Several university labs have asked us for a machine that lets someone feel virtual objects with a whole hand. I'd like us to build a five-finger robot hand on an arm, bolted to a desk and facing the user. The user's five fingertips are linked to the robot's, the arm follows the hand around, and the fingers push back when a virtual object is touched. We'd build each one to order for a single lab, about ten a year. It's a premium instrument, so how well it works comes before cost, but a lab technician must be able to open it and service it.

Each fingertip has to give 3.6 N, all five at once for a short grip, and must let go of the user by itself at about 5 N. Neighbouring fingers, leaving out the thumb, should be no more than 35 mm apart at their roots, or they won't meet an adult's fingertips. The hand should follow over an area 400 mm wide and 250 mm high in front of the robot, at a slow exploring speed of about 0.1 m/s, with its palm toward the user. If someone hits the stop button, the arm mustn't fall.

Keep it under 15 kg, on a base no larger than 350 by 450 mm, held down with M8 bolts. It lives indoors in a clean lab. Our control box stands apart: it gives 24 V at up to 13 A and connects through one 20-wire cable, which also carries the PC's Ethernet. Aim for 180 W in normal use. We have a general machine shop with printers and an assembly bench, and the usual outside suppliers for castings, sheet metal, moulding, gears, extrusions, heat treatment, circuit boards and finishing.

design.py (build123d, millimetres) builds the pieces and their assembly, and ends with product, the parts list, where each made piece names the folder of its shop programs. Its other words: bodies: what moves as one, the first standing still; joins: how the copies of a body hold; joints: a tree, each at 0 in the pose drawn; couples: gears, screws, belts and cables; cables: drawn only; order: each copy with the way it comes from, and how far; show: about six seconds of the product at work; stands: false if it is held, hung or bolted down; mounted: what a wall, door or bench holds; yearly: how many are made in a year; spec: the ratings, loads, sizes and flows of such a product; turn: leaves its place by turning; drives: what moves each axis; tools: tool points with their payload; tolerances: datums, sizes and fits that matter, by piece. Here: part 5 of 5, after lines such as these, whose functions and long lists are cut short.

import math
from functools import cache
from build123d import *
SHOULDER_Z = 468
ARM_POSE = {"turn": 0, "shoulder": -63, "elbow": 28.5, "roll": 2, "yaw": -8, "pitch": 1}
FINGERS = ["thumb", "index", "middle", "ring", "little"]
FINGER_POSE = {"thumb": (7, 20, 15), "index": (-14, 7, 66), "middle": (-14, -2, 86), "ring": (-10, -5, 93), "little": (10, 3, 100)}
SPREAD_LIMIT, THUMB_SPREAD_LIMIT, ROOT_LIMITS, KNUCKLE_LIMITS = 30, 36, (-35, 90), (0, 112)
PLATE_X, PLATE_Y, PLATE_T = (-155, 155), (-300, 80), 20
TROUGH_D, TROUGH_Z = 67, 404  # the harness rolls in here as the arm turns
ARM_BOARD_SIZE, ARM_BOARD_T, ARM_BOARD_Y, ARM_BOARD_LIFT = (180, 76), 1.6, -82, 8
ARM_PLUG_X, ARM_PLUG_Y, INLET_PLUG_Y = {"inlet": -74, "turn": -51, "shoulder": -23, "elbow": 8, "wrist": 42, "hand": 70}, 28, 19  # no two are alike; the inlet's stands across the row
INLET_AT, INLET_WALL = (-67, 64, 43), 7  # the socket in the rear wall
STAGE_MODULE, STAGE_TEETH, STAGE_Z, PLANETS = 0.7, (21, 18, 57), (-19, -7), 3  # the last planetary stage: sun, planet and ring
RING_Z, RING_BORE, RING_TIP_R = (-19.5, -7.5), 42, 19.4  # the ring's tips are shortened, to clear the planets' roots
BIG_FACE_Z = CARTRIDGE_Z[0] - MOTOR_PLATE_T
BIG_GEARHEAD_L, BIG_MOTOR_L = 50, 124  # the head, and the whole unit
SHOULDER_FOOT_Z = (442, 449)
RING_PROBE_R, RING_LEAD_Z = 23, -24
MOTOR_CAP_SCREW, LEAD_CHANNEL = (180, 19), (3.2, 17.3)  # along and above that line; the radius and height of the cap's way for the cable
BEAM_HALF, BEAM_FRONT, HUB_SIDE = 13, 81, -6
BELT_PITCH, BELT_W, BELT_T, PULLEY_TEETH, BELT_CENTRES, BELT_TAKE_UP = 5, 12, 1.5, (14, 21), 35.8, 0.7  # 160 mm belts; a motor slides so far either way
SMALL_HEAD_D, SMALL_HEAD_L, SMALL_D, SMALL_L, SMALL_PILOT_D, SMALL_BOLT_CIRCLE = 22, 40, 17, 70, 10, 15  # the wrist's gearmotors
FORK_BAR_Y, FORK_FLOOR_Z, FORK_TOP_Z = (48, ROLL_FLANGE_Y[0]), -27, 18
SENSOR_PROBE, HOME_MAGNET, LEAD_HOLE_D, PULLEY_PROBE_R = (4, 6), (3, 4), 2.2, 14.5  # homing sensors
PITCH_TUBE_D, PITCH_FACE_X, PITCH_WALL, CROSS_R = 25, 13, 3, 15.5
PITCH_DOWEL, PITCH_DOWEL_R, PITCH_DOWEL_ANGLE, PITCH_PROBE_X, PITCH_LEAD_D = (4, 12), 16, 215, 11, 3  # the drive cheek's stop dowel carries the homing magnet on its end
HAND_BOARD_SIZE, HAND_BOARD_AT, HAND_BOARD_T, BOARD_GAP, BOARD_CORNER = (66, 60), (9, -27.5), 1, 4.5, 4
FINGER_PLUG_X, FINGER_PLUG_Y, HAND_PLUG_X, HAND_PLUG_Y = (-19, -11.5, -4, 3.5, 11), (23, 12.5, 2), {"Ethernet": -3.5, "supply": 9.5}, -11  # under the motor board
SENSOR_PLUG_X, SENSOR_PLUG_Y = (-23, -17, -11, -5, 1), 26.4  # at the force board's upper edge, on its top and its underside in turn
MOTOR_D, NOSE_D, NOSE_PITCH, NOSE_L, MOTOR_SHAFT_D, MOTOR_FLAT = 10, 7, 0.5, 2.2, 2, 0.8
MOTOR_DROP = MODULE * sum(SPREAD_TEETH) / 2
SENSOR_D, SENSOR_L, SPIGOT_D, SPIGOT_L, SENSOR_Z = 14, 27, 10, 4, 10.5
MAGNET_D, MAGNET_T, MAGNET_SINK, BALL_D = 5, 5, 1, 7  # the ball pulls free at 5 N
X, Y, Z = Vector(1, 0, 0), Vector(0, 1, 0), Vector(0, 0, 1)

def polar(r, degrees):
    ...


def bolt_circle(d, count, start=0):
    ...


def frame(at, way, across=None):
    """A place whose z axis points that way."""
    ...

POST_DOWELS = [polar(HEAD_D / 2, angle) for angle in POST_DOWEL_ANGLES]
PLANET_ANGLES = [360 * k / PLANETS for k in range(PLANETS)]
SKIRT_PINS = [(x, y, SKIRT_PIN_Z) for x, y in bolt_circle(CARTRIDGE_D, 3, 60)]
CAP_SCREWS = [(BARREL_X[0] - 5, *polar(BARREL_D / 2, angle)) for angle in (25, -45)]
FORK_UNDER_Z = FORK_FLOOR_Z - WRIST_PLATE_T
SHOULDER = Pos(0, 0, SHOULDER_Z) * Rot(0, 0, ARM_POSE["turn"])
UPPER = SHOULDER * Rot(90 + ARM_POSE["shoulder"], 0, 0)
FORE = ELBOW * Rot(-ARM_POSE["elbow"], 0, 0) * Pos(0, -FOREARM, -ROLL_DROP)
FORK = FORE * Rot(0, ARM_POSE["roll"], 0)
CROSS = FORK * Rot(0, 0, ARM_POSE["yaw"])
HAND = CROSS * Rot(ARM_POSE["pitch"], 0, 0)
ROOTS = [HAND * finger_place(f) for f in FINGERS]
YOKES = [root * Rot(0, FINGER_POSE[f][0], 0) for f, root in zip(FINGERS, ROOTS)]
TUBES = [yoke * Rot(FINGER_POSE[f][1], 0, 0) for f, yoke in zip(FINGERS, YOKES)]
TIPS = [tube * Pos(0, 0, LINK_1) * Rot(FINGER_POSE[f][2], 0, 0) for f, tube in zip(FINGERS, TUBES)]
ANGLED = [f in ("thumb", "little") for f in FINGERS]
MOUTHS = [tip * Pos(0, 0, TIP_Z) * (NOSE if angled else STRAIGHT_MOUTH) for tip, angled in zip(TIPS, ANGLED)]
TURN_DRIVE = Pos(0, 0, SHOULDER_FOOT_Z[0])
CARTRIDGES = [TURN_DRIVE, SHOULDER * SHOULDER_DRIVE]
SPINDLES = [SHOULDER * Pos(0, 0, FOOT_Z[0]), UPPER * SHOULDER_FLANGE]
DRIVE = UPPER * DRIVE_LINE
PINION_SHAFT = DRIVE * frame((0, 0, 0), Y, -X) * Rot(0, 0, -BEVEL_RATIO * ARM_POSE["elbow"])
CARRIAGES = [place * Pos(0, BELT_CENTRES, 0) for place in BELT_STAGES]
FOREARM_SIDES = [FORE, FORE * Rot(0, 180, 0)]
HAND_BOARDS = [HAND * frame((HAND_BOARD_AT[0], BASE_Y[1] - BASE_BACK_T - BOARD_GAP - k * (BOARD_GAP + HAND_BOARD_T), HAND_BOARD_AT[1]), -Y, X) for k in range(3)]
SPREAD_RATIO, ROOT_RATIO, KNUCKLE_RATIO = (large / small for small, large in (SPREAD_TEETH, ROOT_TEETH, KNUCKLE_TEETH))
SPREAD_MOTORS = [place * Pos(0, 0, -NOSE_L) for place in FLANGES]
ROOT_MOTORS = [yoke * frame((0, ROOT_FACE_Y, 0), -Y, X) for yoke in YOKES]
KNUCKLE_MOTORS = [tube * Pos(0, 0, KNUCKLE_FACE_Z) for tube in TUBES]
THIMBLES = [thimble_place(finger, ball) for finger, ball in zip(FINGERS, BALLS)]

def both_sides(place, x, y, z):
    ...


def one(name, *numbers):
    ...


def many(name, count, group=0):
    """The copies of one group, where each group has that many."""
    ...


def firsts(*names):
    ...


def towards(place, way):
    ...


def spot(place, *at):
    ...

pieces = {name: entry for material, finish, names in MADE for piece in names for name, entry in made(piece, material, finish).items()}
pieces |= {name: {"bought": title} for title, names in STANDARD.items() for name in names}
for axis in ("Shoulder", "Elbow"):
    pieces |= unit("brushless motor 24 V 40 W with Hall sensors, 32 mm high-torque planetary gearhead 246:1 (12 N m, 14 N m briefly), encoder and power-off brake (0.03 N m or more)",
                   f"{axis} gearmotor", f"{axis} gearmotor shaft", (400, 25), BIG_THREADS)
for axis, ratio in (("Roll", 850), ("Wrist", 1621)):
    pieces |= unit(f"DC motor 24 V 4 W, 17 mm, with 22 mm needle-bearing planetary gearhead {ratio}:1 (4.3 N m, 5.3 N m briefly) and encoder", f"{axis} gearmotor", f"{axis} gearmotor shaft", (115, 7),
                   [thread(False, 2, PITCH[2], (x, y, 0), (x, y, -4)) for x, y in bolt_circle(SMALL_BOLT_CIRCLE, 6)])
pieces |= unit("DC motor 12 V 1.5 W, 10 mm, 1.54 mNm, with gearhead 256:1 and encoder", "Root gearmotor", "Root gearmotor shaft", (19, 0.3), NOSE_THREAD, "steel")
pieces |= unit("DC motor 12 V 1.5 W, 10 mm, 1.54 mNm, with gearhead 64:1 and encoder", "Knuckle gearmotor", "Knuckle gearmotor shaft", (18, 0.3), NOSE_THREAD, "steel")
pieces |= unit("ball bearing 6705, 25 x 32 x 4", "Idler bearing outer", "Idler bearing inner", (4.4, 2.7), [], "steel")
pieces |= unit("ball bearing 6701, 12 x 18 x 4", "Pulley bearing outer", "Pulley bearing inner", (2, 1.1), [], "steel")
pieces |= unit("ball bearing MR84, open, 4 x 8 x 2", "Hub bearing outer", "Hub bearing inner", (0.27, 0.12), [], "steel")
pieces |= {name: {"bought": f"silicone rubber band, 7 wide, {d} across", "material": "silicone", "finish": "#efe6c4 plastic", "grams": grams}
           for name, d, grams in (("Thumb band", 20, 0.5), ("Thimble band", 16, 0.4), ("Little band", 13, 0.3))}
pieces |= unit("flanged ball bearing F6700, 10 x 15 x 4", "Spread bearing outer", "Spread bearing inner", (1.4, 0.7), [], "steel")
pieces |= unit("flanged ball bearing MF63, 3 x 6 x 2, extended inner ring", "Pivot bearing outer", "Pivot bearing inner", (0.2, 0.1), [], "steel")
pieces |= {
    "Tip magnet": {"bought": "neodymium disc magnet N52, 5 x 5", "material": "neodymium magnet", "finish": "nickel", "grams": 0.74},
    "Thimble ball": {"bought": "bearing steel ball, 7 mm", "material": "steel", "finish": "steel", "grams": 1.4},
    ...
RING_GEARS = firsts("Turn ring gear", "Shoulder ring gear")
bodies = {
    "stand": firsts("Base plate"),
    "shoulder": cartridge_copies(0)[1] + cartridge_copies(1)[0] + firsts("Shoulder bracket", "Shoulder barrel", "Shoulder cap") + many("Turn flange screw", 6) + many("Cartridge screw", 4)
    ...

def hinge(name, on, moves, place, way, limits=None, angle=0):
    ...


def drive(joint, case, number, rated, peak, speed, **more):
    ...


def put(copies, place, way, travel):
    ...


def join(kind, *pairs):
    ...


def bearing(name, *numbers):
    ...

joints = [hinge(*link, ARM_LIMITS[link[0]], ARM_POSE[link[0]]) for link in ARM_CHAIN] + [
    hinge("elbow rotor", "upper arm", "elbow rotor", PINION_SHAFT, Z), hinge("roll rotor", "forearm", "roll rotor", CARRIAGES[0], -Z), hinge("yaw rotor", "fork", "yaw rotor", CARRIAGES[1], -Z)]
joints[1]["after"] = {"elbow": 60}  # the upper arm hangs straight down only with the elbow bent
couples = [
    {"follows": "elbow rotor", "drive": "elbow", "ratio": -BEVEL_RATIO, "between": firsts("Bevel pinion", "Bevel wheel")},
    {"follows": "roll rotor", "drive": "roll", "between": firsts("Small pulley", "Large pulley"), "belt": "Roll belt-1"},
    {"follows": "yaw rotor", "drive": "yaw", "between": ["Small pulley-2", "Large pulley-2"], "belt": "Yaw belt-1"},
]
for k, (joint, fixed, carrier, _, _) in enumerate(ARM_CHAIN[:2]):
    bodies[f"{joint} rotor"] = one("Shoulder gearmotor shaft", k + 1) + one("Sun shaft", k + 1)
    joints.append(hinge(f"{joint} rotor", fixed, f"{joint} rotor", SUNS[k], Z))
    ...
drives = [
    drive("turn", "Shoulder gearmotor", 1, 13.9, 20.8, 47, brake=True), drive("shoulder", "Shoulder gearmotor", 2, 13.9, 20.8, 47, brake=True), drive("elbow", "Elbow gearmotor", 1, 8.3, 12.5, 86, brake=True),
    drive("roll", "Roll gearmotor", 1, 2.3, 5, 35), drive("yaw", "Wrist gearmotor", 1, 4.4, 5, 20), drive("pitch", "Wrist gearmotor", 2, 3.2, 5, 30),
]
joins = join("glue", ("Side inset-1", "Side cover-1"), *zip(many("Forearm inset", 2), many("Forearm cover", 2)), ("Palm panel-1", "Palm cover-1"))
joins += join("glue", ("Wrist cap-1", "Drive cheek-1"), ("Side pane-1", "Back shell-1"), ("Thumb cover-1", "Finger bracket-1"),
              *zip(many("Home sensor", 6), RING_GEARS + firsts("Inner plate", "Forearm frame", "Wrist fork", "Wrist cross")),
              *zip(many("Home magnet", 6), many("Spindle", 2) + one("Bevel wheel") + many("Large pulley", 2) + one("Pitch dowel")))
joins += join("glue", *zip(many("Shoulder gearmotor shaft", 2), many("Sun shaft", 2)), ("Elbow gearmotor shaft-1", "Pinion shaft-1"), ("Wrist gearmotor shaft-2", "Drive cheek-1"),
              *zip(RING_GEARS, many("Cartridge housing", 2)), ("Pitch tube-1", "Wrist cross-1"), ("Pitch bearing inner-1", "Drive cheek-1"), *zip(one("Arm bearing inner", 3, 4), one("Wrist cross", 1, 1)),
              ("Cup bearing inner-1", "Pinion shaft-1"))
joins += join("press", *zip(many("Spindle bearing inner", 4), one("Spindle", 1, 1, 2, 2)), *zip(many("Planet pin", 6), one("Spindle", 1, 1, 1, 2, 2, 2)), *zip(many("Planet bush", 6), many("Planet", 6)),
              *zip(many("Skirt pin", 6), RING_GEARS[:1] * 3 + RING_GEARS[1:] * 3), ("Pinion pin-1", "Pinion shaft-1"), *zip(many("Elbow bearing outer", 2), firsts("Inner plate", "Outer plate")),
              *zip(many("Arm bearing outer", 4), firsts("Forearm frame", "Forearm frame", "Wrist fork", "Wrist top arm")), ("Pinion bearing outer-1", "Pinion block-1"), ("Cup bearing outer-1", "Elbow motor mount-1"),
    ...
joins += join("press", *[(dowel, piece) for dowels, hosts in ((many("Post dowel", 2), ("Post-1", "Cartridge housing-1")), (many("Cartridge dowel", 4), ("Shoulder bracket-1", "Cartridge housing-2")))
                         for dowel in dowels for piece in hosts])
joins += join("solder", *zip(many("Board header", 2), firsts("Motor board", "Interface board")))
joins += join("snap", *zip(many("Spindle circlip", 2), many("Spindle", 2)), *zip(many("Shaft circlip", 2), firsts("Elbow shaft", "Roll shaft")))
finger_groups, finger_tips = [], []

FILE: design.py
for k, finger in enumerate(FINGERS):
    n, root, yoke_at, tube_at, tip_at = k + 1, ROOTS[k], YOKES[k], TUBES[k], TIPS[k]
    own = lambda *names: [f"{name}-{n}" for name in names]
    tip = f"Angled tip-{sum(ANGLED[:n])}" if ANGLED[k] else f"Straight tip-{k}"
    wheel = f"Sector-{k}" if k else "Thumb sector-1"
    cup, strap = firsts(f"{finger.title()} thimble", f"{finger.title()} band") if ANGLED[k] else (f"Thimble-{k}", f"Thimble band-{k}")
    spread_bearings, root_bearings, knuckle_bearings = (2 * k + 1, 2 * k + 2), (4 * k + 1, 4 * k + 2), (4 * k + 3, 4 * k + 4)
    spread_limit = THUMB_SPREAD_LIMIT if finger == "thumb" else SPREAD_LIMIT
    spread, bend, curl = (f"{finger} {axis}" for axis in ("spread", "root", "knuckle"))
    bodies |= {
        f"{finger} yoke": own("Yoke", "Sector screw", "Sector dowel", "Root bush") + [wheel] + one("Root gearmotor", n + 5) + one("Spread bearing inner", *spread_bearings) + one("Pivot bearing outer", *root_bearings),
        f"{finger} first link": own("Finger tube", "Root crown wheel", "Root shaft", "Shaft nut", "Cable clip", "Knuckle", "Knuckle screw", "Knuckle gearmotor") + many("Clip screw", 2, k)
        + one("Pivot bearing inner", *root_bearings) + one("Pivot bearing outer", *knuckle_bearings) + one("Hub bearing outer", n + 5),
        f"{finger} second link": own("Tip fork", "Knuckle crown wheel", "Knuckle shaft", "Force sensor", "Tip magnet", "Thimble ball") + [tip, cup, strap] + one("Shaft nut", n + 5)
        + many("Sensor screw", 2, k) + many("Tip screw", 2, k) + one("Pivot bearing inner", *knuckle_bearings),
        f"{spread} rotor": own("Root gearmotor shaft", "Spread pinion", "Hub bearing inner"),
        f"{bend} rotor": one("Root gearmotor shaft", n + 5) + own("Root pinion"),
        f"{curl} rotor": own("Knuckle gearmotor shaft", "Knuckle pinion") + one("Hub bearing inner", n + 5),
    }
    neighbours_aside = {f"{other} spread": math.copysign(SPREAD_LIMIT, j - k) - FINGER_POSE[other][0] for j, other in enumerate(FINGERS) if k and j and j != k}
    joints += [
        hinge(spread, "hand", f"{finger} yoke", yoke_at, Y, (-spread_limit, spread_limit), FINGER_POSE[finger][0]) | ({"after": neighbours_aside} if k else {}),
        hinge(bend, f"{finger} yoke", f"{finger} first link", tube_at, X, ROOT_LIMITS, FINGER_POSE[finger][1]),
        hinge(curl, f"{finger} first link", f"{finger} second link", tip_at, X, KNUCKLE_LIMITS, FINGER_POSE[finger][2]),
        hinge(f"{spread} rotor", "hand", f"{spread} rotor", SPREAD_MOTORS[k], Z),
        hinge(f"{bend} rotor", f"{finger} yoke", f"{bend} rotor", ROOT_MOTORS[k], Z),
        hinge(f"{curl} rotor", f"{finger} first link", f"{curl} rotor", KNUCKLE_MOTORS[k], Z),
    ]
    couples += [{"follows": f"{joint} rotor", "drive": joint, "ratio": ratio, "between": pair} for joint, ratio, pair in (
        (spread, SPREAD_RATIO, own("Spread pinion") + [wheel]), (bend, ROOT_RATIO, own("Root pinion", "Root crown wheel")), (curl, KNUCKLE_RATIO, own("Knuckle pinion", "Knuckle crown wheel")))]
    drives += [drive(spread, "Root gearmotor", n, 0.7, 0.81, 109), drive(bend, "Root gearmotor", n + 5, 0.43, 0.55, 200), drive(curl, "Knuckle gearmotor", n, 0.145, 0.2, 527)]
    joins += join("glue", own("Spread pinion", "Root gearmotor shaft"), (f"Root pinion-{n}", f"Root gearmotor shaft-{n + 5}"), own("Knuckle pinion", "Knuckle gearmotor shaft"),
                  (f"Tip magnet-{n}", tip), (cup, f"Thimble ball-{n}"), *zip(one("Spread bearing inner", *spread_bearings), one("Root gearmotor", n + 5) * 2),
                  *zip(bearing("Hub", n, n + 5), own("Motor flange", "Knuckle", "Spread pinion", "Knuckle pinion")), own("Root crown wheel", "Root shaft"), own("Knuckle crown wheel", "Knuckle shaft"))
    joins += join("magnet", own("Thimble ball", "Tip magnet"))
    joins += join("press", *zip(one("Spread bearing outer", *spread_bearings), own("Finger bracket") * 2), *zip(many("Spread dowel", 2, k), own("Finger bracket") * 2), own("Root bush", "Yoke"),
                  own("Sector dowel", "Yoke"), own("Sector dowel") + [wheel], *zip(one("Pivot bearing outer", *root_bearings, *knuckle_bearings), own("Yoke", "Yoke", "Knuckle", "Knuckle")))
    pair = lambda copies, place, travel: [put([copy], place, side * X, travel) for copy, side in zip(copies, (-1, 1))]
    pivots = lambda numbers, place: [put(bearing("Pivot", number), place, side * X, 6) for number, side in zip(numbers, (-1, 1))]
    finger_groups += [
        {"group": f"{finger} yoke", "steps": [
            {"put": own("Yoke")}, put(own("Root bush"), yoke_at, Y, 8), put([wheel], yoke_at, Y, 8), put(own("Sector screw"), yoke_at, -Y, 16), put(own("Sector dowel"), yoke_at, -Y, 20),
            *pivots(root_bearings, yoke_at)]},
        {"group": f"{curl} drive", "steps": [
            {"put": own("Knuckle")}, put(bearing("Hub", n + 5), tube_at, Z, 22), put(own("Knuckle gearmotor", "Knuckle gearmotor shaft"), tube_at, -Z, 15), put(own("Knuckle pinion"), tube_at, Z, 22),
            *pivots(knuckle_bearings, tube_at)]},
        {"group": f"{finger} tip", "steps": [
            {"put": own("Tip fork")}, put(own("Force sensor"), tip_at, Z, 8), *pair(many("Sensor screw", 2, k), tip_at, 8), put([tip], tip_at, Z, 8), *pair(many("Tip screw", 2, k), tip_at, 8),
            put(own("Tip magnet"), MOUTHS[k], Z, 6)]},
        {"group": finger, "steps": [
            {"put": own("Finger bracket")}, put(bearing("Spread", spread_bearings[0]), root, -Y, 8), put(bearing("Spread", spread_bearings[1]), root, Y, 8),
            put(many("Spread dowel", 2, k), root, -Y, 8), put(own("Motor flange"), root, -Y, 8), put(many("Flange screw", 2, k), root, -Y, 10), put(bearing("Hub", n), root, -Y, 6),
            put(own("Root gearmotor", "Root gearmotor shaft"), root, Y, 40), put(own("Spread pinion"), root, -Y, 10), put([f"@{finger} yoke"], root, -Y, 15),
            put(one("Root gearmotor", n + 5) + one("Root gearmotor shaft", n + 5), root, Y, 45), put(own("Root pinion"), root, -Y, 18), put(own("Root crown wheel"), yoke_at, -Y, 18),
            put(own("Finger tube"), tube_at, Z, 15), put(own("Root shaft"), tube_at, X, 25), put(own("Shaft nut"), tube_at, -X, 6),
            put([f"@{curl} drive"], tube_at, Z, 56), put(own("Knuckle screw"), tube_at, X, 6), put(own("Cable clip"), tube_at, Y, 12), *pair(many("Clip screw", 2, k), tube_at, 6),
            put(own("Knuckle crown wheel"), tube_at, Z, 15), put([f"@{finger} tip"], tip_at, Z, 15), put(own("Knuckle shaft"), tip_at, X, 22), put(one("Shaft nut", n + 5), tip_at, -X, 6)]},
    ]
    finger_tips += [{"group": f"{finger} thimble", "steps": [{"put": [cup]}, put(own("Thimble ball"), THIMBLES[k], -Y, 8), put([strap], THIMBLES[k], Z, 12)]},
                    put([f"@{finger} thimble"], MOUTHS[k], Z, 6)]

def cartridge_steps(k):
    """The spindle is pressed into its front bearing over a tube that backs the inner ring; the rear bearing is then pressed on, with the spindle's flange on the anvil."""
    place, n = CARTRIDGES[k], k + 1
    planets = [step for number, angle in zip(range(PLANETS * k + 1, PLANETS * n + 1), PLANET_ANGLES) for step in (
        {"group": f"planet {number}", "steps": [{"put": one("Planet", number)}, put(one("Planet bush", number), place, Z, 14)]},
        put([f"@planet {number}"], SPINDLES[k] * Rot(0, 0, angle), X, 20), put(one("Planet pin", number), place, Z, 26))]
    return {"group": f"cartridge {n}", "steps": [
        {"put": one("Cartridge housing", n)}, put(bearing("Spindle", 2 * k + 1), place, -Z, 45),
        put([RING_GEARS[k]], place, Z, 20), *each(many("Skirt pin", 3, k), [place * frame((0, 0, 0), (x, y, 0)) for x, y, _ in SKIRT_PINS], 8), put(one("Home sensor", n), place, Z, 10),
        {"group": f"spindle {n}", "steps": [{"put": one("Spindle", n)}, put(one("Home magnet", n), SPINDLES[k], -X, 8), *planets]},
        put([f"@spindle {n}"], place, Z, 66), put(one("Cartridge spacer", n), place, -Z, 36), put(bearing("Spindle", 2 * k + 2), place, -Z, 15), put(one("Spindle circlip", n), place, -Z, 10)]}


def carriage_steps(k, motor):
    """A belt stage's drive. The belt lies round the small pulley before the cap goes on, and is tensioned last, with 300 N on the carriage by a spring gauge; it has a step of its own"""
    place, n = CARRIAGES[k], k + 1
    return {"group": f"carriage {n}", "steps": [
        {"put": one("Motor carriage", n)}, put(motor, place, -Z, 25), put(many("Wrist motor screw", 6, k), place, Z, 22), put(one("Small pulley", n), place, Z, 20), put(one("Pulley set screw", n), place, X, 16),
        {"group": f"carriage cap {n}", "steps": [{"put": one("Carriage cap", n)}, put(bearing("Pulley", n), place, Z, 8)]},
        put([f"@carriage cap {n}"], place, Z, 8), put(many("Carriage cap screw", 2, k), place, Z, 12)]}


def gearmotor(name, number):
    return one(f"{name} gearmotor", number) + one(f"{name} gearmotor shaft", number)


def each(copies, places, travel):
    """Screws that each go in along their own axis."""
    return [put([copy], place, Z, travel) for copy, place in zip(copies, places)]


def sides(name, place, travel):
    return each(many(name, 2), both_sides(place, 1, 0, 0), travel)


FLOOR = Location()
order = [
    {"put": firsts("Base plate")}, put(firsts("Post"), FLOOR, Z, 10), put(many("Post screw", 6), FLOOR, -Z, 35),
    put(many("Arm board spacer", 7), FLOOR, Z, 10), put(firsts("Arm board"), FLOOR, Z, 10), put(many("Arm board screw", 7), FLOOR, Z, 20),
    {"group": "housing", "steps": [{"put": firsts("Base housing")}, put(firsts("Inlet socket"), FLOOR, Y, 25), put(firsts("Inlet nut"), FLOOR, -Y, 15)]},
    put(["@housing"], FLOOR, Y, 50), put(many("Housing screw", 4), FLOOR, -Z, 30),
    cartridge_steps(0),
    {"group": "turn motor", "steps": [{"put": firsts("Motor plate")}, put(gearmotor("Shoulder", 1), FLOOR, -Z, 30), put(many("Gearhead screw", 6), FLOOR, Z, 25), put(one("Sun shaft", 1), FLOOR, Z, 25)]},
    {"group": "turn drive", "steps": [{"put": ["@cartridge 1"]}, put(["@turn motor"], FLOOR, -Z, 62), put(many("Motor plate screw", 4), FLOOR, -Z, 15)]},
    put(["@turn drive"], FLOOR, Z, 185), *each(many("Post head screw", 3), [frame((0, 0, 0), (x, y, 0)) for x, y in bolt_circle(2, 3)], 20),
    *each(many("Post dowel", 2), [frame((0, 0, 0), (x, y, 0)) for x, y in POST_DOWELS], 20),
    put(firsts("Cable duct"), FLOOR, -X, 20), put(many("Duct screw", 2), FLOOR, -X, 16),
    put(firsts("Shoulder bracket"), FLOOR, Z, 10), put(many("Turn flange screw", 6), FLOOR, Z, 16),
    put(gearmotor("Shoulder", 2), SHOULDER, -X, 30), put(many("Gearhead screw", 6, 1), SHOULDER, X, 25), put(one("Sun shaft", 2), SHOULDER, X, 25),
    cartridge_steps(1), put(["@cartridge 2"], SHOULDER, X, 62), put(many("Cartridge screw", 4), SHOULDER, -X, 70), put(many("Cartridge dowel", 4), SHOULDER, -X, 16),
    put(firsts("Shoulder barrel"), SHOULDER, -X, 145), put(one("Barrel screw", 1), SHOULDER, -Y, 18), put(one("Barrel screw", 2), SHOULDER, Y, 18),
    put(one("Shoulder saddle", 1), SHOULDER, -Y, 40), put(one("Shoulder saddle", 2), SHOULDER, Y, 40),
    put(one("Saddle screw", 1), SHOULDER, -Y, 22), put(one("Saddle screw", 2), SHOULDER, Y, 22), put(firsts("Shoulder cap"), SHOULDER, -X, 62),
    *each(many("Cap screw", 2), [SHOULDER * frame((0, 0, 0), (0, y, z)) for _, y, z in CAP_SCREWS], 13),
    {"group": "elbow motor", "steps": [{"put": firsts("Elbow motor mount")}, put(gearmotor("Elbow", 1), DRIVE, Y, 30), put(many("Elbow gearhead screw", 6), DRIVE, -Y, 22),
                                       put(bearing("Cup", 1), DRIVE, -Y, 22)]},
    {"group": "pinion bearing", "steps": [{"put": firsts("Pinion block")}, put(bearing("Pinion", 1), DRIVE, -Y, 12), put(firsts("Elbow stop screw"), DRIVE, Y, 10)]},
    # The pinion is pinned while its shaft lies in a V block, so that no force goes through a bearing or the gearhead.
    {"group": "pinion shaft", "steps": [{"put": firsts("Pinion shaft")}, put(["@pinion bearing"], DRIVE, -Y, 36), put(firsts("Bevel pinion"), DRIVE, -Y, 28), put(firsts("Pinion pin"), PINION_SHAFT, X, 22)]},
    {"group": "elbow drive", "steps": [{"put": ["@elbow motor"]}, put(["@pinion shaft"], DRIVE, -Y, 22), put(firsts("Gear guard"), DRIVE, -Y, 22)]},
    {"group": "forearm", "steps": [
        {"put": firsts("Forearm frame")}, put(many("Bevel dowel", 4), FORE, -X, 10), put(firsts("Bevel wheel"), FORE, -X, 15), put(many("Bevel screw", 4), FORE, -X, 18), put(one("Home magnet", 3), FORE, -X, 6),
        put(many("Stop dowel", 2), FORE, -Y, 10), put(one("Home sensor", 4), FORE, -Y, 10), put(firsts("Belt guard"), FORE, -Y, 12),
        put(one("Guard screw", 1, 3), FORE, -X, 16), put(one("Guard screw", 2, 4), FORE, X, 16),
        carriage_steps(0, gearmotor("Roll", 1)), put(["@carriage 1"], FORE, -Y, 98), put(many("Carriage screw", 2), FORE, Y, 16), {"put": firsts("Roll belt"), "in_place": "threaded"},
        {"group": "roll shaft", "steps": [
            {"put": firsts("Roll shaft")}, put(firsts("Pulley key"), FORK, X, 8), put(firsts("Large pulley"), FORE, Y, 63), put(one("Pulley set screw", 3), FORK, X, 12),
            put(one("Pulley dowel", 1) + one("Home magnet", 4), FORE, Y, 10), put(bearing("Arm", 1), FORE, Y, 45), put(firsts("Roll spacer"), FORE, Y, 40), put(bearing("Arm", 2), FORE, Y, 10),
            put(one("Shaft circlip", 2), FORE, Y, 6)]},
        put(["@roll shaft"], FORE, -Y, 67), put(firsts("Spacer set screw"), FORE, Z, 8)]},
    {"group": "elbow shaft", "steps": [{"put": firsts("Elbow shaft")}, put(bearing("Elbow", 2), UPPER, -X, 70), put(one("Elbow spacer", 2), UPPER, -X, 64)]},
    {"group": "upper arm", "steps": [
        {"put": firsts("Inner plate")}, put(one("Home sensor", 3), UPPER, X, 10), put(["@elbow drive"], UPPER, X, 20), put(firsts("Plate tie"), UPPER, X, 10),
        put(many("Plate dowel", 2), UPPER, -X, 14), put(many("Plate screw", 5) + many("Gear guard screw", 2), UPPER, -X, 14), put(many("Plate dowel", 2, 1), UPPER, X, 8),
        put(firsts("Outer plate"), UPPER, X, 10), put(many("Plate screw", 5, 1), UPPER, X, 12),
        put(firsts("Upper arm shell"), UPPER, -X, 70), put(many("Shell screw", 2), UPPER, -X, 10), put(firsts("Shoulder drum"), UPPER, -X, 72), put(many("Drum screw", 2), UPPER, -X, 16),
        put(firsts("Elbow motor cap"), DRIVE, Y, 60), put(firsts("Motor cap screw"), UPPER, X, 18),
        put(["@forearm"], DRIVE, -Y, 56), put(["@elbow shaft"], UPPER, X, 72), put(one("Elbow spacer", 1), UPPER, -X, 24),
        put(bearing("Elbow", 1), UPPER, -X, 12), put(firsts("Shaft circlip"), UPPER, -X, 8),
        put(firsts("Elbow set screw"), FORE, Z, 20), put(firsts("Belly cover"), UPPER, -Z, 50), put(many("Belly screw", 2), UPPER, X, 18)]},
    put(["@upper arm"], UPPER, X, 75), put(many("Shoulder flange screw", 6), UPPER, X, 18),
    put(firsts("Side cover"), UPPER, X, 15), put(many("Side cover screw", 2), UPPER, X, 25), put(firsts("Side inset"), UPPER, X, 6),
    *[step for k, side in enumerate(FOREARM_SIDES) for step in (
        put(one("Forearm cover", k + 1), side, X, 20), put(many("Forearm cover screw", 2, k), side, X, 30), put(one("Forearm inset", k + 1), side, X, 6))],
    {"group": "fork", "steps": [{"put": firsts("Wrist fork")}, put(many("Top arm dowel", 2), FORK, Z, 8), put(bearing("Arm", 3), FORK, Z, 10), put(many("Stop dowel", 2, 1) + one("Home sensor", 5), FORK, -Z, 10)]},
    put(["@fork"], FORK, -Y, 10), put(many("Fork screw", 4), FORK, -Y, 14),
    carriage_steps(1, gearmotor("Wrist", 1)), put(["@carriage 2"], FORK, -Z, 75), put(many("Carriage screw", 2, 1), FORK, Z, 16),
    {"group": "cross", "steps": [
        {"put": firsts("Wrist cross")}, put(one("Home sensor", 6), CROSS, X, 10),
        {"group": "pitch motor", "steps": [{"put": firsts("Pitch tube")}, put(gearmotor("Wrist", 2), CROSS, -X, 80), put(many("Pitch motor screw", 6), CROSS, X, 20), put(bearing("Pitch", 1), CROSS, X, 14)]},
        put(["@pitch motor"], CROSS, X, 75), put(firsts("Tube set screw"), CROSS, -Y, 6)]},
    put(["@cross"], FORK, Z, 28),
    {"group": "top arm", "steps": [{"put": firsts("Wrist top arm")}, put(bearing("Arm", 4), FORK, -Z, 10)]}, put(["@top arm"], FORK, Z, 20), put(many("Top arm screw", 2), FORK, Z, 22),
    {"group": "yaw pulley", "steps": [{"put": one("Large pulley", 2)}, put(one("Pulley dowel", 2) + one("Home magnet", 5), FORK, Z, 10)]},
    put(one("Pulley key", 2), CROSS, X, 12), put(["@yaw pulley"], FORK, -Z, 22), put(one("Pulley set screw", 4), CROSS, X, 12), {"put": firsts("Yaw belt"), "in_place": "threaded"},
    put(firsts("Wrist cover"), FORK, -Z, 45), *sides("Wrist cover screw", FORK, 14),
    {"group": "drive cheek", "steps": [{"put": firsts("Drive cheek")}, put(firsts("Pitch dowel"), HAND, -X, 8), put(one("Home magnet", 6), HAND, -X, 6), put(one("Cheek dowel", 1), HAND, -Y, 6)]},
    put(["@drive cheek"], HAND, X, 18), put(firsts("Cheek set screw"), HAND, -Z, 15), put(firsts("Wrist cap"), HAND, X, 6),
    {"group": "idler cheek", "steps": [{"put": firsts("Idler cheek")}, put(bearing("Idler", 1), HAND, X, 8), put(one("Cheek dowel", 2), HAND, -Y, 6)]}, put(["@idler cheek"], HAND, -X, 24),
    *finger_groups,
    {"group": "hand", "steps": [
        {"put": firsts("Hand base")}, put(firsts("Foot plate"), HAND, -Z, 8), put(firsts("Thumb seat"), HAND, Z, 8), put(many("Foot screw", 2) + many("Thumb seat screw", 2), HAND, -Z, 12),
        put([f"{f.title()} seat-1" for f in FINGERS[1:]], HAND, Z, 10), put(many("Seat screw", 8), HAND, Z, 25),
        *[step for k, finger in enumerate(FINGERS) for step in (put([f"@{finger}"], ROOTS[k], Z, 8), put(many("Bracket screw", 2, k), ROOTS[k], Z, 36))],
        put(firsts("Back shell"), HAND, Y, 66), put(many("Back shell screw", 2), HAND, Y, 35), put(firsts("Side pane"), HAND, X, 5), put(firsts("Thumb cover"), ROOTS[0], Y, 40),
        *[{"group": board, "steps": [{"put": firsts(board)}, put(one("Board header", k + 1), HAND, -Y, 5)]} for k, board in enumerate(("Motor board", "Interface board"))],
        *[step for k, board in enumerate(("@Motor board", "@Interface board", "Force board-1")) for step in (put(many("Board spacer", 4, k), HAND, -Y, 25), put([board], HAND, -Y, 25))],
        put(many("Board screw", 4), HAND, -Y, 26), {"put": firsts("Palm plate"), "path": [towards(HAND, -3 * Y), towards(HAND, 105 * X)]}, put(many("Palm plate screw", 4), HAND, -Y, 10),
        {"put": firsts("Palm cover"), "path": [towards(HAND, -10 * Y), towards(HAND, (20, -50, -15))]}, put(many("Palm cover screw", 3), HAND, -Y, 8), put(firsts("Palm panel"), HAND, -Y, 8)]},
    put(["@hand"], HAND, -Y, 65), put(many("Cheek screw", 4), HAND, Y, 30),
    put(firsts("Housing lid"), FLOOR, -Y, 125), put(many("Lid screw", 2), FLOOR, Y, 76),  # once the arm's cables are plugged in
    *finger_tips,
]


def cable(d, *legs):
    """A black cable that runs in arcs through the points of each leg (body, place, points)."""
    stations = [(body, (place * Pos(point)).position) for body, place, *points in legs for point in points]
    runs = [b - a for (_, a), (_, b) in zip(stations, stations[1:])]
    ways = [(a * b.dot(b) + b * a.dot(a)).normalized() for a, b in zip(runs, runs[1:])]
    first, last = (run * (2 * way.dot(run) / run.dot(run)) - way for run, way in ((runs[0], ways[0]), (runs[-1], ways[-1])))
    return {"d": d, "finish": "black rubber", "through": [[body, [round(v, 2) for v in at], [round(v, 4) for v in way]] for (body, at), way in zip(stations, [first, *ways, last])]}


def off_the_board(plug):
    x, y, top = ARM_PLUG_X[plug], ARM_BOARD_Y + (INLET_PLUG_Y if plug == "inlet" else ARM_PLUG_Y), PLATE_T + ARM_BOARD_LIFT + ARM_BOARD_T
    return (x, y, top), (x, y, top + 14)


def into_post(plug, x, z):
    """From a plug of the arm board, in a bow over the board, and back over the plugs through the port at the post's foot."""
    u = ARM_PLUG_X[plug]
    bow = x + math.copysign(max(abs(u - x), 30), u)
    return "stand", FLOOR, *off_the_board(plug), ((u + bow) / 2, -67, 58), (bow, -83, 60), ((x + bow) / 2, -94 - abs(bow) / 4, z + 5 - abs(u) / 8), (x, -82, z), (x, -55, z), (x, -30, z)


def up_the_post(plug, lane):
    """Four cables go up the bore and out into the duct. Two to each side, they then double back round the spindle in loops that roll as the arm turns."""
    y, side, inner = 4.2 * (lane - 1.5), (1 if lane > 1 else -1), lane in (1, 2)
    r, x, bend, low = 27.2 if inner else 31.4, -37.6 if inner else -41.8, 13, TROUGH_Z + 2.6
    on_arc = lambda along, z, *angles: [(*polar(r, 180 - side * math.degrees((along + u) / r)), z + v) for u, v in (polar(bend, angle) for angle in angles)]
    loop = on_arc(1.45 * r, low + bend, -90, -60, -30, 0, 30, 60, 90)
    return [into_post(plug, y, 52),
            ("stand", FLOOR, (y, -7, 68), (0.7 * y - 8, 0.7 * y - 4, 125), (-18.8, y, 200), (-18.8, y, 240), (-19.6, y, 254), (-29, y, 268), (-38.5, y, 285), (x, 6.6 * side, 325), (x, 6.6 * side, 356),
             (x - 0.4, 4 * side, 374), *on_arc(bend + 2.1, low - bend, 180, 150, 120, 90), *loop[:4]),
            ("shoulder", SHOULDER * Pos(0, 0, -SHOULDER_Z), *loop[4:], *on_arc(0.95 * r, low + 3 * bend, -90, -120, -150, -180))]


def over_the_shoulder(side, r, angle):
    """Round one side of the shoulder motor, and along its cartridge into the upper arm."""
    return "shoulder", SHOULDER, (3 - r, side * (r - 7), -1), (13 - r, side * (r - 12), 19), (8, *polar(29, angle - 6 * side)), (34, *polar(29, angle)), (58, *polar(29, angle))


def past_the_elbow(x):
    """A wave of slack for shoulder and elbow, then over the elbow drive and close under the elbow shaft."""
    return [("upper arm", UPPER, (x - 16, x - 92, 32), (x - 3, -20, 27), (x, -34, 3), (x, -53, -9), (x, -73, 3), (x, -96, 11), (x, -128, 7.5), (x, -148, -1.5), (x, -166, -12))]


def onto_board(board, x, y, *points):
    """Ends on a plug on the underside of one of the hand's boards."""
    u, v = HAND_BOARD_AT[0] + x, HAND_BOARD_AT[1] + y
    return [("hand", HAND, *[(u + du, w, v + dv) for du, w, dv in points]), ("hand", HAND_BOARDS[board], (x, y, -3), (x, y, 0))]


def finger_leads(k, finger):
    """Three motor leads and the force sensor's. Two loop over the finger's root; all go down behind the motors and in through the hand base's window."""
    root, yoke, first, second = ("hand", ROOTS[k]), (f"{finger} yoke", YOKES[k]), (f"{finger} first link", TUBES[k]), (f"{finger} second link", TIPS[k])
    x, drop, r = FINGER_PLUG_X[k], -MOTOR_DROP, MOTOR_D / 2 - 0.1
    if k:
        spread, bend = [(*root, (0, 64, drop - r), (0, 58.5, -25))], [(*yoke, (-r, 62, 0)), (*root, (-9, 60, -7), (-6, 55, -23))]
        curl, sense = ([(*root, (-2 - 2 * up, 17 + 3 * up, 25), (-4 - up, 24 + 2 * up, 37 - up), (-7 - up, 33 + 1.5 * up, 33), (-10, 35, 16), (-10.4, 39, 2 + up), (-10.4, 47 + up, -6), (-9, 48 + up, -22))] for up in (0, 1.6))
        behind = lambda row: [(0, -46 + 1.4 * row, 16 + 27.5 - FINGER_PLUG_Y[row]), (0, -58 + 1.4 * row, 6)]
    else:
        spread, bend = ([(*holder, (3.5, 63, z), (4.2, 60.5, near)), (*root, (9, 52 + n, -7), (13, 44 + n, -13))] for holder, z, near, n in ((root, drop + 3.5, drop + 5.5, 0), (yoke, -3.5, -5, 1.4)))
        curl, sense = ([(*root, (3 + up, 11, 27), (8 + up, 20, 35), (13 + up, 29, 24), (15 + up, 33, 2))] for up in (0, 1.6))
        behind = lambda row: [(-27, -55 + 1.4 * row, 2 - FINGER_PLUG_Y[row]), (-11, -52 + 1.4 * row, -0.3 * FINGER_PLUG_Y[row]), (-1, -58, 0)]
    curl.insert(0, (*first, (0, r, 14.4), (0, 7.5, 15.2), (0, 10, 17.8)))
    slack = 0 if k else 8
    sense[:0] = [(*second, (0, SENSOR_D / 2, 22), (0, 11, 22), (0, 23 + slack, 9)), (*first, (0, 19 + slack, 72 - slack), (0, 12, 48), (0, 7.7, 31), (0, 7.9, 25), (-2.5 if k else 2.5, 13.5, 19.5))]
    u, over = HAND_BOARD_AT[0] + SENSOR_PLUG_X[k], HAND_BOARD_AT[1] + HAND_BOARD_SIZE[1] / 2
    window = 4 * k - 9
    level = -1.5 if k % 2 else HAND_BOARD_T + 1.5
    to_force_board = [("hand", HAND, *([(window, -46, 15)] if k else [(-58, -56, -31), (-38, -53, -25), (-17, -50, -14), (-10, -53, 2)]), (window, -62, over + 4.5), ((u + window) / 2, -72, over + 8)),
                      ("hand", HAND_BOARDS[2], (SENSOR_PLUG_X[k], SENSOR_PLUG_Y + 8, level - 1), (SENSOR_PLUG_X[k], SENSOR_PLUG_Y + 3, level))]
    return [cable(1.2, *legs, *onto_board(0, x, FINGER_PLUG_Y[row], *behind(row))) for row, legs in enumerate((curl, bend, spread))] + [cable(1.5, *sense, *to_force_board)]


# Rails. The control box stands apart and is left out. Its 24 V supply gives 13 A, and shuts down above that.
#   24 V 12 A      arm motors, brakes and the 12 V converter; 11 A with every drive at its peak. The box's latching stop button cuts it, and the brakes fall in
#   24 V 0.5 A     standby; the stop button leaves it on, so that no count is lost. A 1 A slow fuse at the arm board's inlet guards its tracks and its core to the hand
#   12 V 5 A       finger motors, from the arm board through a 4 A fuse; 2.3 A with all fifteen at their peaks
#   5 V 2 A        logic, encoders and sensors; the arm board and the motor board each make their own, from the standby rail
# The inlet cable brings both 24 V rails, CAN and Ethernet to the arm board. The arm's cables have thin-wall cores, 24 AWG for power and 30 AWG for the rest.
# No two plugs of the arm board are alike: the inlet is a Mini-Fit Jr, and turn, shoulder, elbow, wrist and hand are Micro-Fit with 14, 16, 18, 20 and 10 ways.
#   turn, shoulder, elbow: three-phase bridges (2.3 A peak) and brake switches on the arm board; one cable each, with the Hall, encoder and homing lines
#   roll, yaw, pitch: H-bridges on the arm board, whose controller holds the measured current to 0.25, 0.25 and 0.34 A; the wrist cable runs to the roll motor's plug, and on to the other two
#     The roll motor is wound for 3.13 mN m at 0.116 A, and the other two for 3.62 mN m at 0.219 A
#   six homing sensors: inputs of the arm board; each lead joins its motor's plug
#   fifteen finger motors: H-bridges on the motor board, and counters on the interface board; one lead each. They are homed against their stops.
#     The interface board drives them at 100 kHz in slow decay, and caps the duty at 0.21 to 0.25 A mean; the bridges trip at 0.5 A, above stall, only on a fault
#   five force sensors: bridge inputs of the force board; one screened lead each, over the back of the finger
#   the hand's three boards: stacked on two headers; under the forearm the hand cable parts into a supply lead and an Ethernet lead
# Ties hold the cables on both sides of each joint, and sleeves guard them in the post's ports; neither is drawn
ARM_CABLE_D = 4
TURN_TAIL_Z = SHOULDER_FOOT_Z[0] + BIG_FACE_Z - BIG_MOTOR_L
ROLL_TAIL_Y, YAW_TAIL_Z, PITCH_TAIL_X = BEAM_FRONT + SMALL_L, FORK_UNDER_Z + SMALL_L, PITCH_FACE_X - SMALL_L
HAND_CABLE_FORK = (-4, 126, -20)
YAW_LEAD_Z = YAW_TAIL_Z - 2  # the yaw motor's leads leave its encoder sideways, under the sweep of the hand's back shell, and are tied to the top arm's side


def ring_lead(angle, *points):
    """From a ring gear's homing sensor, down its groove and out to that angle."""
    return (-RING_PROBE_R - 1.4, 0, RING_Z[1] + 2), (-24.3, 0, RING_Z[0] + 4), (-24.6, 0, RING_LEAD_Z + 4), (-25.8, 0, RING_LEAD_Z - 2), *[(*polar(r, angle), z) for r, z in points]


cables = [
    cable(8, ("stand", FLOOR, *off_the_board("inlet")[:1], (INLET_AT[0] - 6, -55, 50), (INLET_AT[0] - 3, -30, 60), (INLET_AT[0], 2, 52), (INLET_AT[0], 32, INLET_AT[2] + 1), (INLET_AT[0], INLET_AT[1] - 18, INLET_AT[2]))),
    cable(ARM_CABLE_D, into_post("turn", 0, 57), ("stand", FLOOR, (0, -17, 68), (0, -15, 85), (9, -6, 130), (0, 0, 200), (0, 0, TURN_TAIL_Z))),
    cable(ARM_CABLE_D, *up_the_post("shoulder", 0), ("shoulder", SHOULDER, (-33, -18, -6), (-52, -23, 0), (-70, -31, 0), (-85, -27, 0), (-89, -14, 0))),
    cable(ARM_CABLE_D, *up_the_post("elbow", 1), over_the_shoulder(-1, 27.2, 99.5), ("upper arm", UPPER, (71, -9, 29), (70, -28, 14), (62, -35, -8)),
          ("upper arm", DRIVE, (-17, 147, 17), (-8, 163, 16.4), (0, 181, LEAD_CHANNEL[1]), (0, 198, LEAD_CHANNEL[1]), (0, 216.8, 12.4))),
    cable(ARM_CABLE_D, *up_the_post("wrist", 2), over_the_shoulder(1, 27.2, 91), *past_the_elbow(96.9), ("forearm", FORE, (16, 157, -13), (11, 150.5, -23), (4.5, ROLL_TAIL_Y - 3, 6.6 - BELT_CENTRES))),
    cable(ARM_CABLE_D, *up_the_post("hand", 3), over_the_shoulder(1, 31.4, 82.5), *past_the_elbow(101), ("forearm", FORE, (19.5, 152, -15), (12, 136, -21), HAND_CABLE_FORK)),
    *[cable(3, ("forearm", FORE, HAND_CABLE_FORK, (-17, 117, -22 - low), (-42, 98, -38 - low), (-70, 68, -55 - low), (-74, 30, -64 - low)),
            ("hand", HAND, (-52, -2, -62 - low)), *onto_board(0, x, HAND_PLUG_Y, (-0.8 * x - 32, -27, -11 - low), (-0.3 * x - 10, -43, -4 - low), (-2, -55, 0)))
      for x, low in zip(HAND_PLUG_X.values(), (0, 3.4))],
    cable(2.5, ("forearm", FORE, (-6.5, ROLL_TAIL_Y - 3, 4.6 - BELT_CENTRES), (-15, 141, -28), (-25, 102, -25), (-42, 78, -29), (-60, 66, -13)),
          ("fork", FORK, (-59, 54, 8), (-40, 53, 11), (-23, 45, 17), (-20.5, 39, 27), (-14.5, 37, 33), (-7.9, 37, YAW_LEAD_Z))),
    cable(2, ("fork", FORK, (-7.8, 34, YAW_LEAD_Z), (-14.5, 33.5, 32.5), (-19, 35.5, 26), (-17, 41, 15), (-20, 48, 7), (-33, 52, -5), (-52, 48, -16)),
          ("cross", CROSS, (-68, 9, -14), (-66, 1, -3), (PITCH_TAIL_X, 0, 0))),
    # homing sensors
    cable(1, ("stand", TURN_DRIVE, *ring_lead(180, (26.6, -35), (27.6, -45), (30, -56)), (-37, 0, -66), (-39.6, 0, -74), (-39.6, 8.9, -86), (-39.6, 9.2, -97), (-39.6, 9.2, -117),
              (-39, 9.1, -150), (-30, 9.1, -170), (-18, 9.6, -186), (-11, 8.6, -192))),
    cable(1, ("shoulder", CARTRIDGES[1], *ring_lead(150, (28, -52), (28, -80), (28, -135), (21, -186), (14, -193)))),
    cable(1, ("upper arm", DRIVE, (-23, 16.5, 2), (-23, 17.5, 8), (-23, 32, 16), (-23, 100, 20), (-21, 135, 15), (-15, 152, 12), (-8, 168, 13.8), (-2.3, 182, 15.6), (-2.3, 198, 15.6), (-3.2, 216.8, 11))),
    cable(1, ("forearm", FORE, (0, BEAM_FRONT, -PULLEY_PROBE_R), (0, 87, -PULLEY_PROBE_R), (0, 93, -15), (3, 113, -18), (5, 135, -24.5), (0, 144, -25), (0, ROLL_TAIL_Y - 3, 8 - BELT_CENTRES))),
    cable(1, ("fork", FORK, (0, PULLEY_PROBE_R, FORK_UNDER_Z), (0, PULLEY_PROBE_R, FORK_FLOOR_Z - 1), (-3, 17.5, -23), (-11.5, 28, -23), (-12.6, 40, -19), (-10.5, 46, -6), (-11, 46, 8), (-14, 44, 17),
              (-15, 42, 28), (-12.5, 40.5, 33.5), (-7, 39.6, YAW_LEAD_Z))),
    cable(1, ("cross", CROSS, (PITCH_PROBE_X, 0, -PITCH_DOWEL_R), (0, 0, -PITCH_DOWEL_R), (-14, 0, -PITCH_DOWEL_R), (-22, 3, -16), (-32, 11, -15.5), (-43, 16, -13), (-52, 11, -5), (-54, 7.2, -3.5))),
    *[lead for k, finger in enumerate(FINGERS) for lead in finger_leads(k, finger)],
]


def grasp(spread, root, knuckle):
    """A move of all five fingers to these angles."""
    return {f"{f} {axis}": angle - now for k, f in enumerate(FINGERS) for axis, angle, now in zip(("spread", "root", "knuckle"), (spread[k], root, knuckle), FINGER_POSE[f])}


REST = {name: 0 for name in ARM_POSE} | {f"{f} {axis}": 0 for f in FINGERS for axis in ("spread", "root", "knuckle")}
product = {
    "name": "III five-fingered haptic interface robot",
    "yearly": 10,
    "pieces": pieces,
    "bodies": bodies,
    "joins": joins,
    "joints": joints,
    "couples": couples,
    "drives": drives,
    "tools": [{"on": f"Tip magnet-{k + 1}", "at": spot(mouth, 0, 0, -MAGNET_SINK), "payload_kg": 0.37} for k, mouth in enumerate(MOUTHS)],  # 3.6 N at each fingertip
    # Dowel holes that are reamed through both pieces at assembly; those of the upper arm with the pinion shaft in place and turning freely.
    "tolerances": {"together": [["Cartridge housing", "Post"], ["Cartridge housing", "Shoulder bracket"],
                                *[[plate, block] for plate in ("Inner plate", "Outer plate") for block in ("Pinion block", "Elbow motor mount")]]},
    "cables": cables,
    "order": order,
    "show": [
        {"move": {"turn": -25, "shoulder": 20, "elbow": 30, "roll": -25, "yaw": 20, "pitch": 10} | grasp((0, -12, -4, 4, 14), -5, 15), "seconds": 1.8},
        {"move": grasp((5, -8, -3, 2, 10), 18, 55), "seconds": 0.7},
        {"move": {"turn": 15, "shoulder": -5, "elbow": 40, "roll": 35, "yaw": -12, "pitch": -20}, "seconds": 2.9},
        {"move": grasp((0, -12, -4, 4, 14), -5, 15), "seconds": 0.6},
        {"move": REST, "seconds": 1.6},
    ],
    "mounted": ["Base plate-1"],
    "stands": False,
    "spec": {"grams": 12700, "volts": 24, "watts": 180},
}
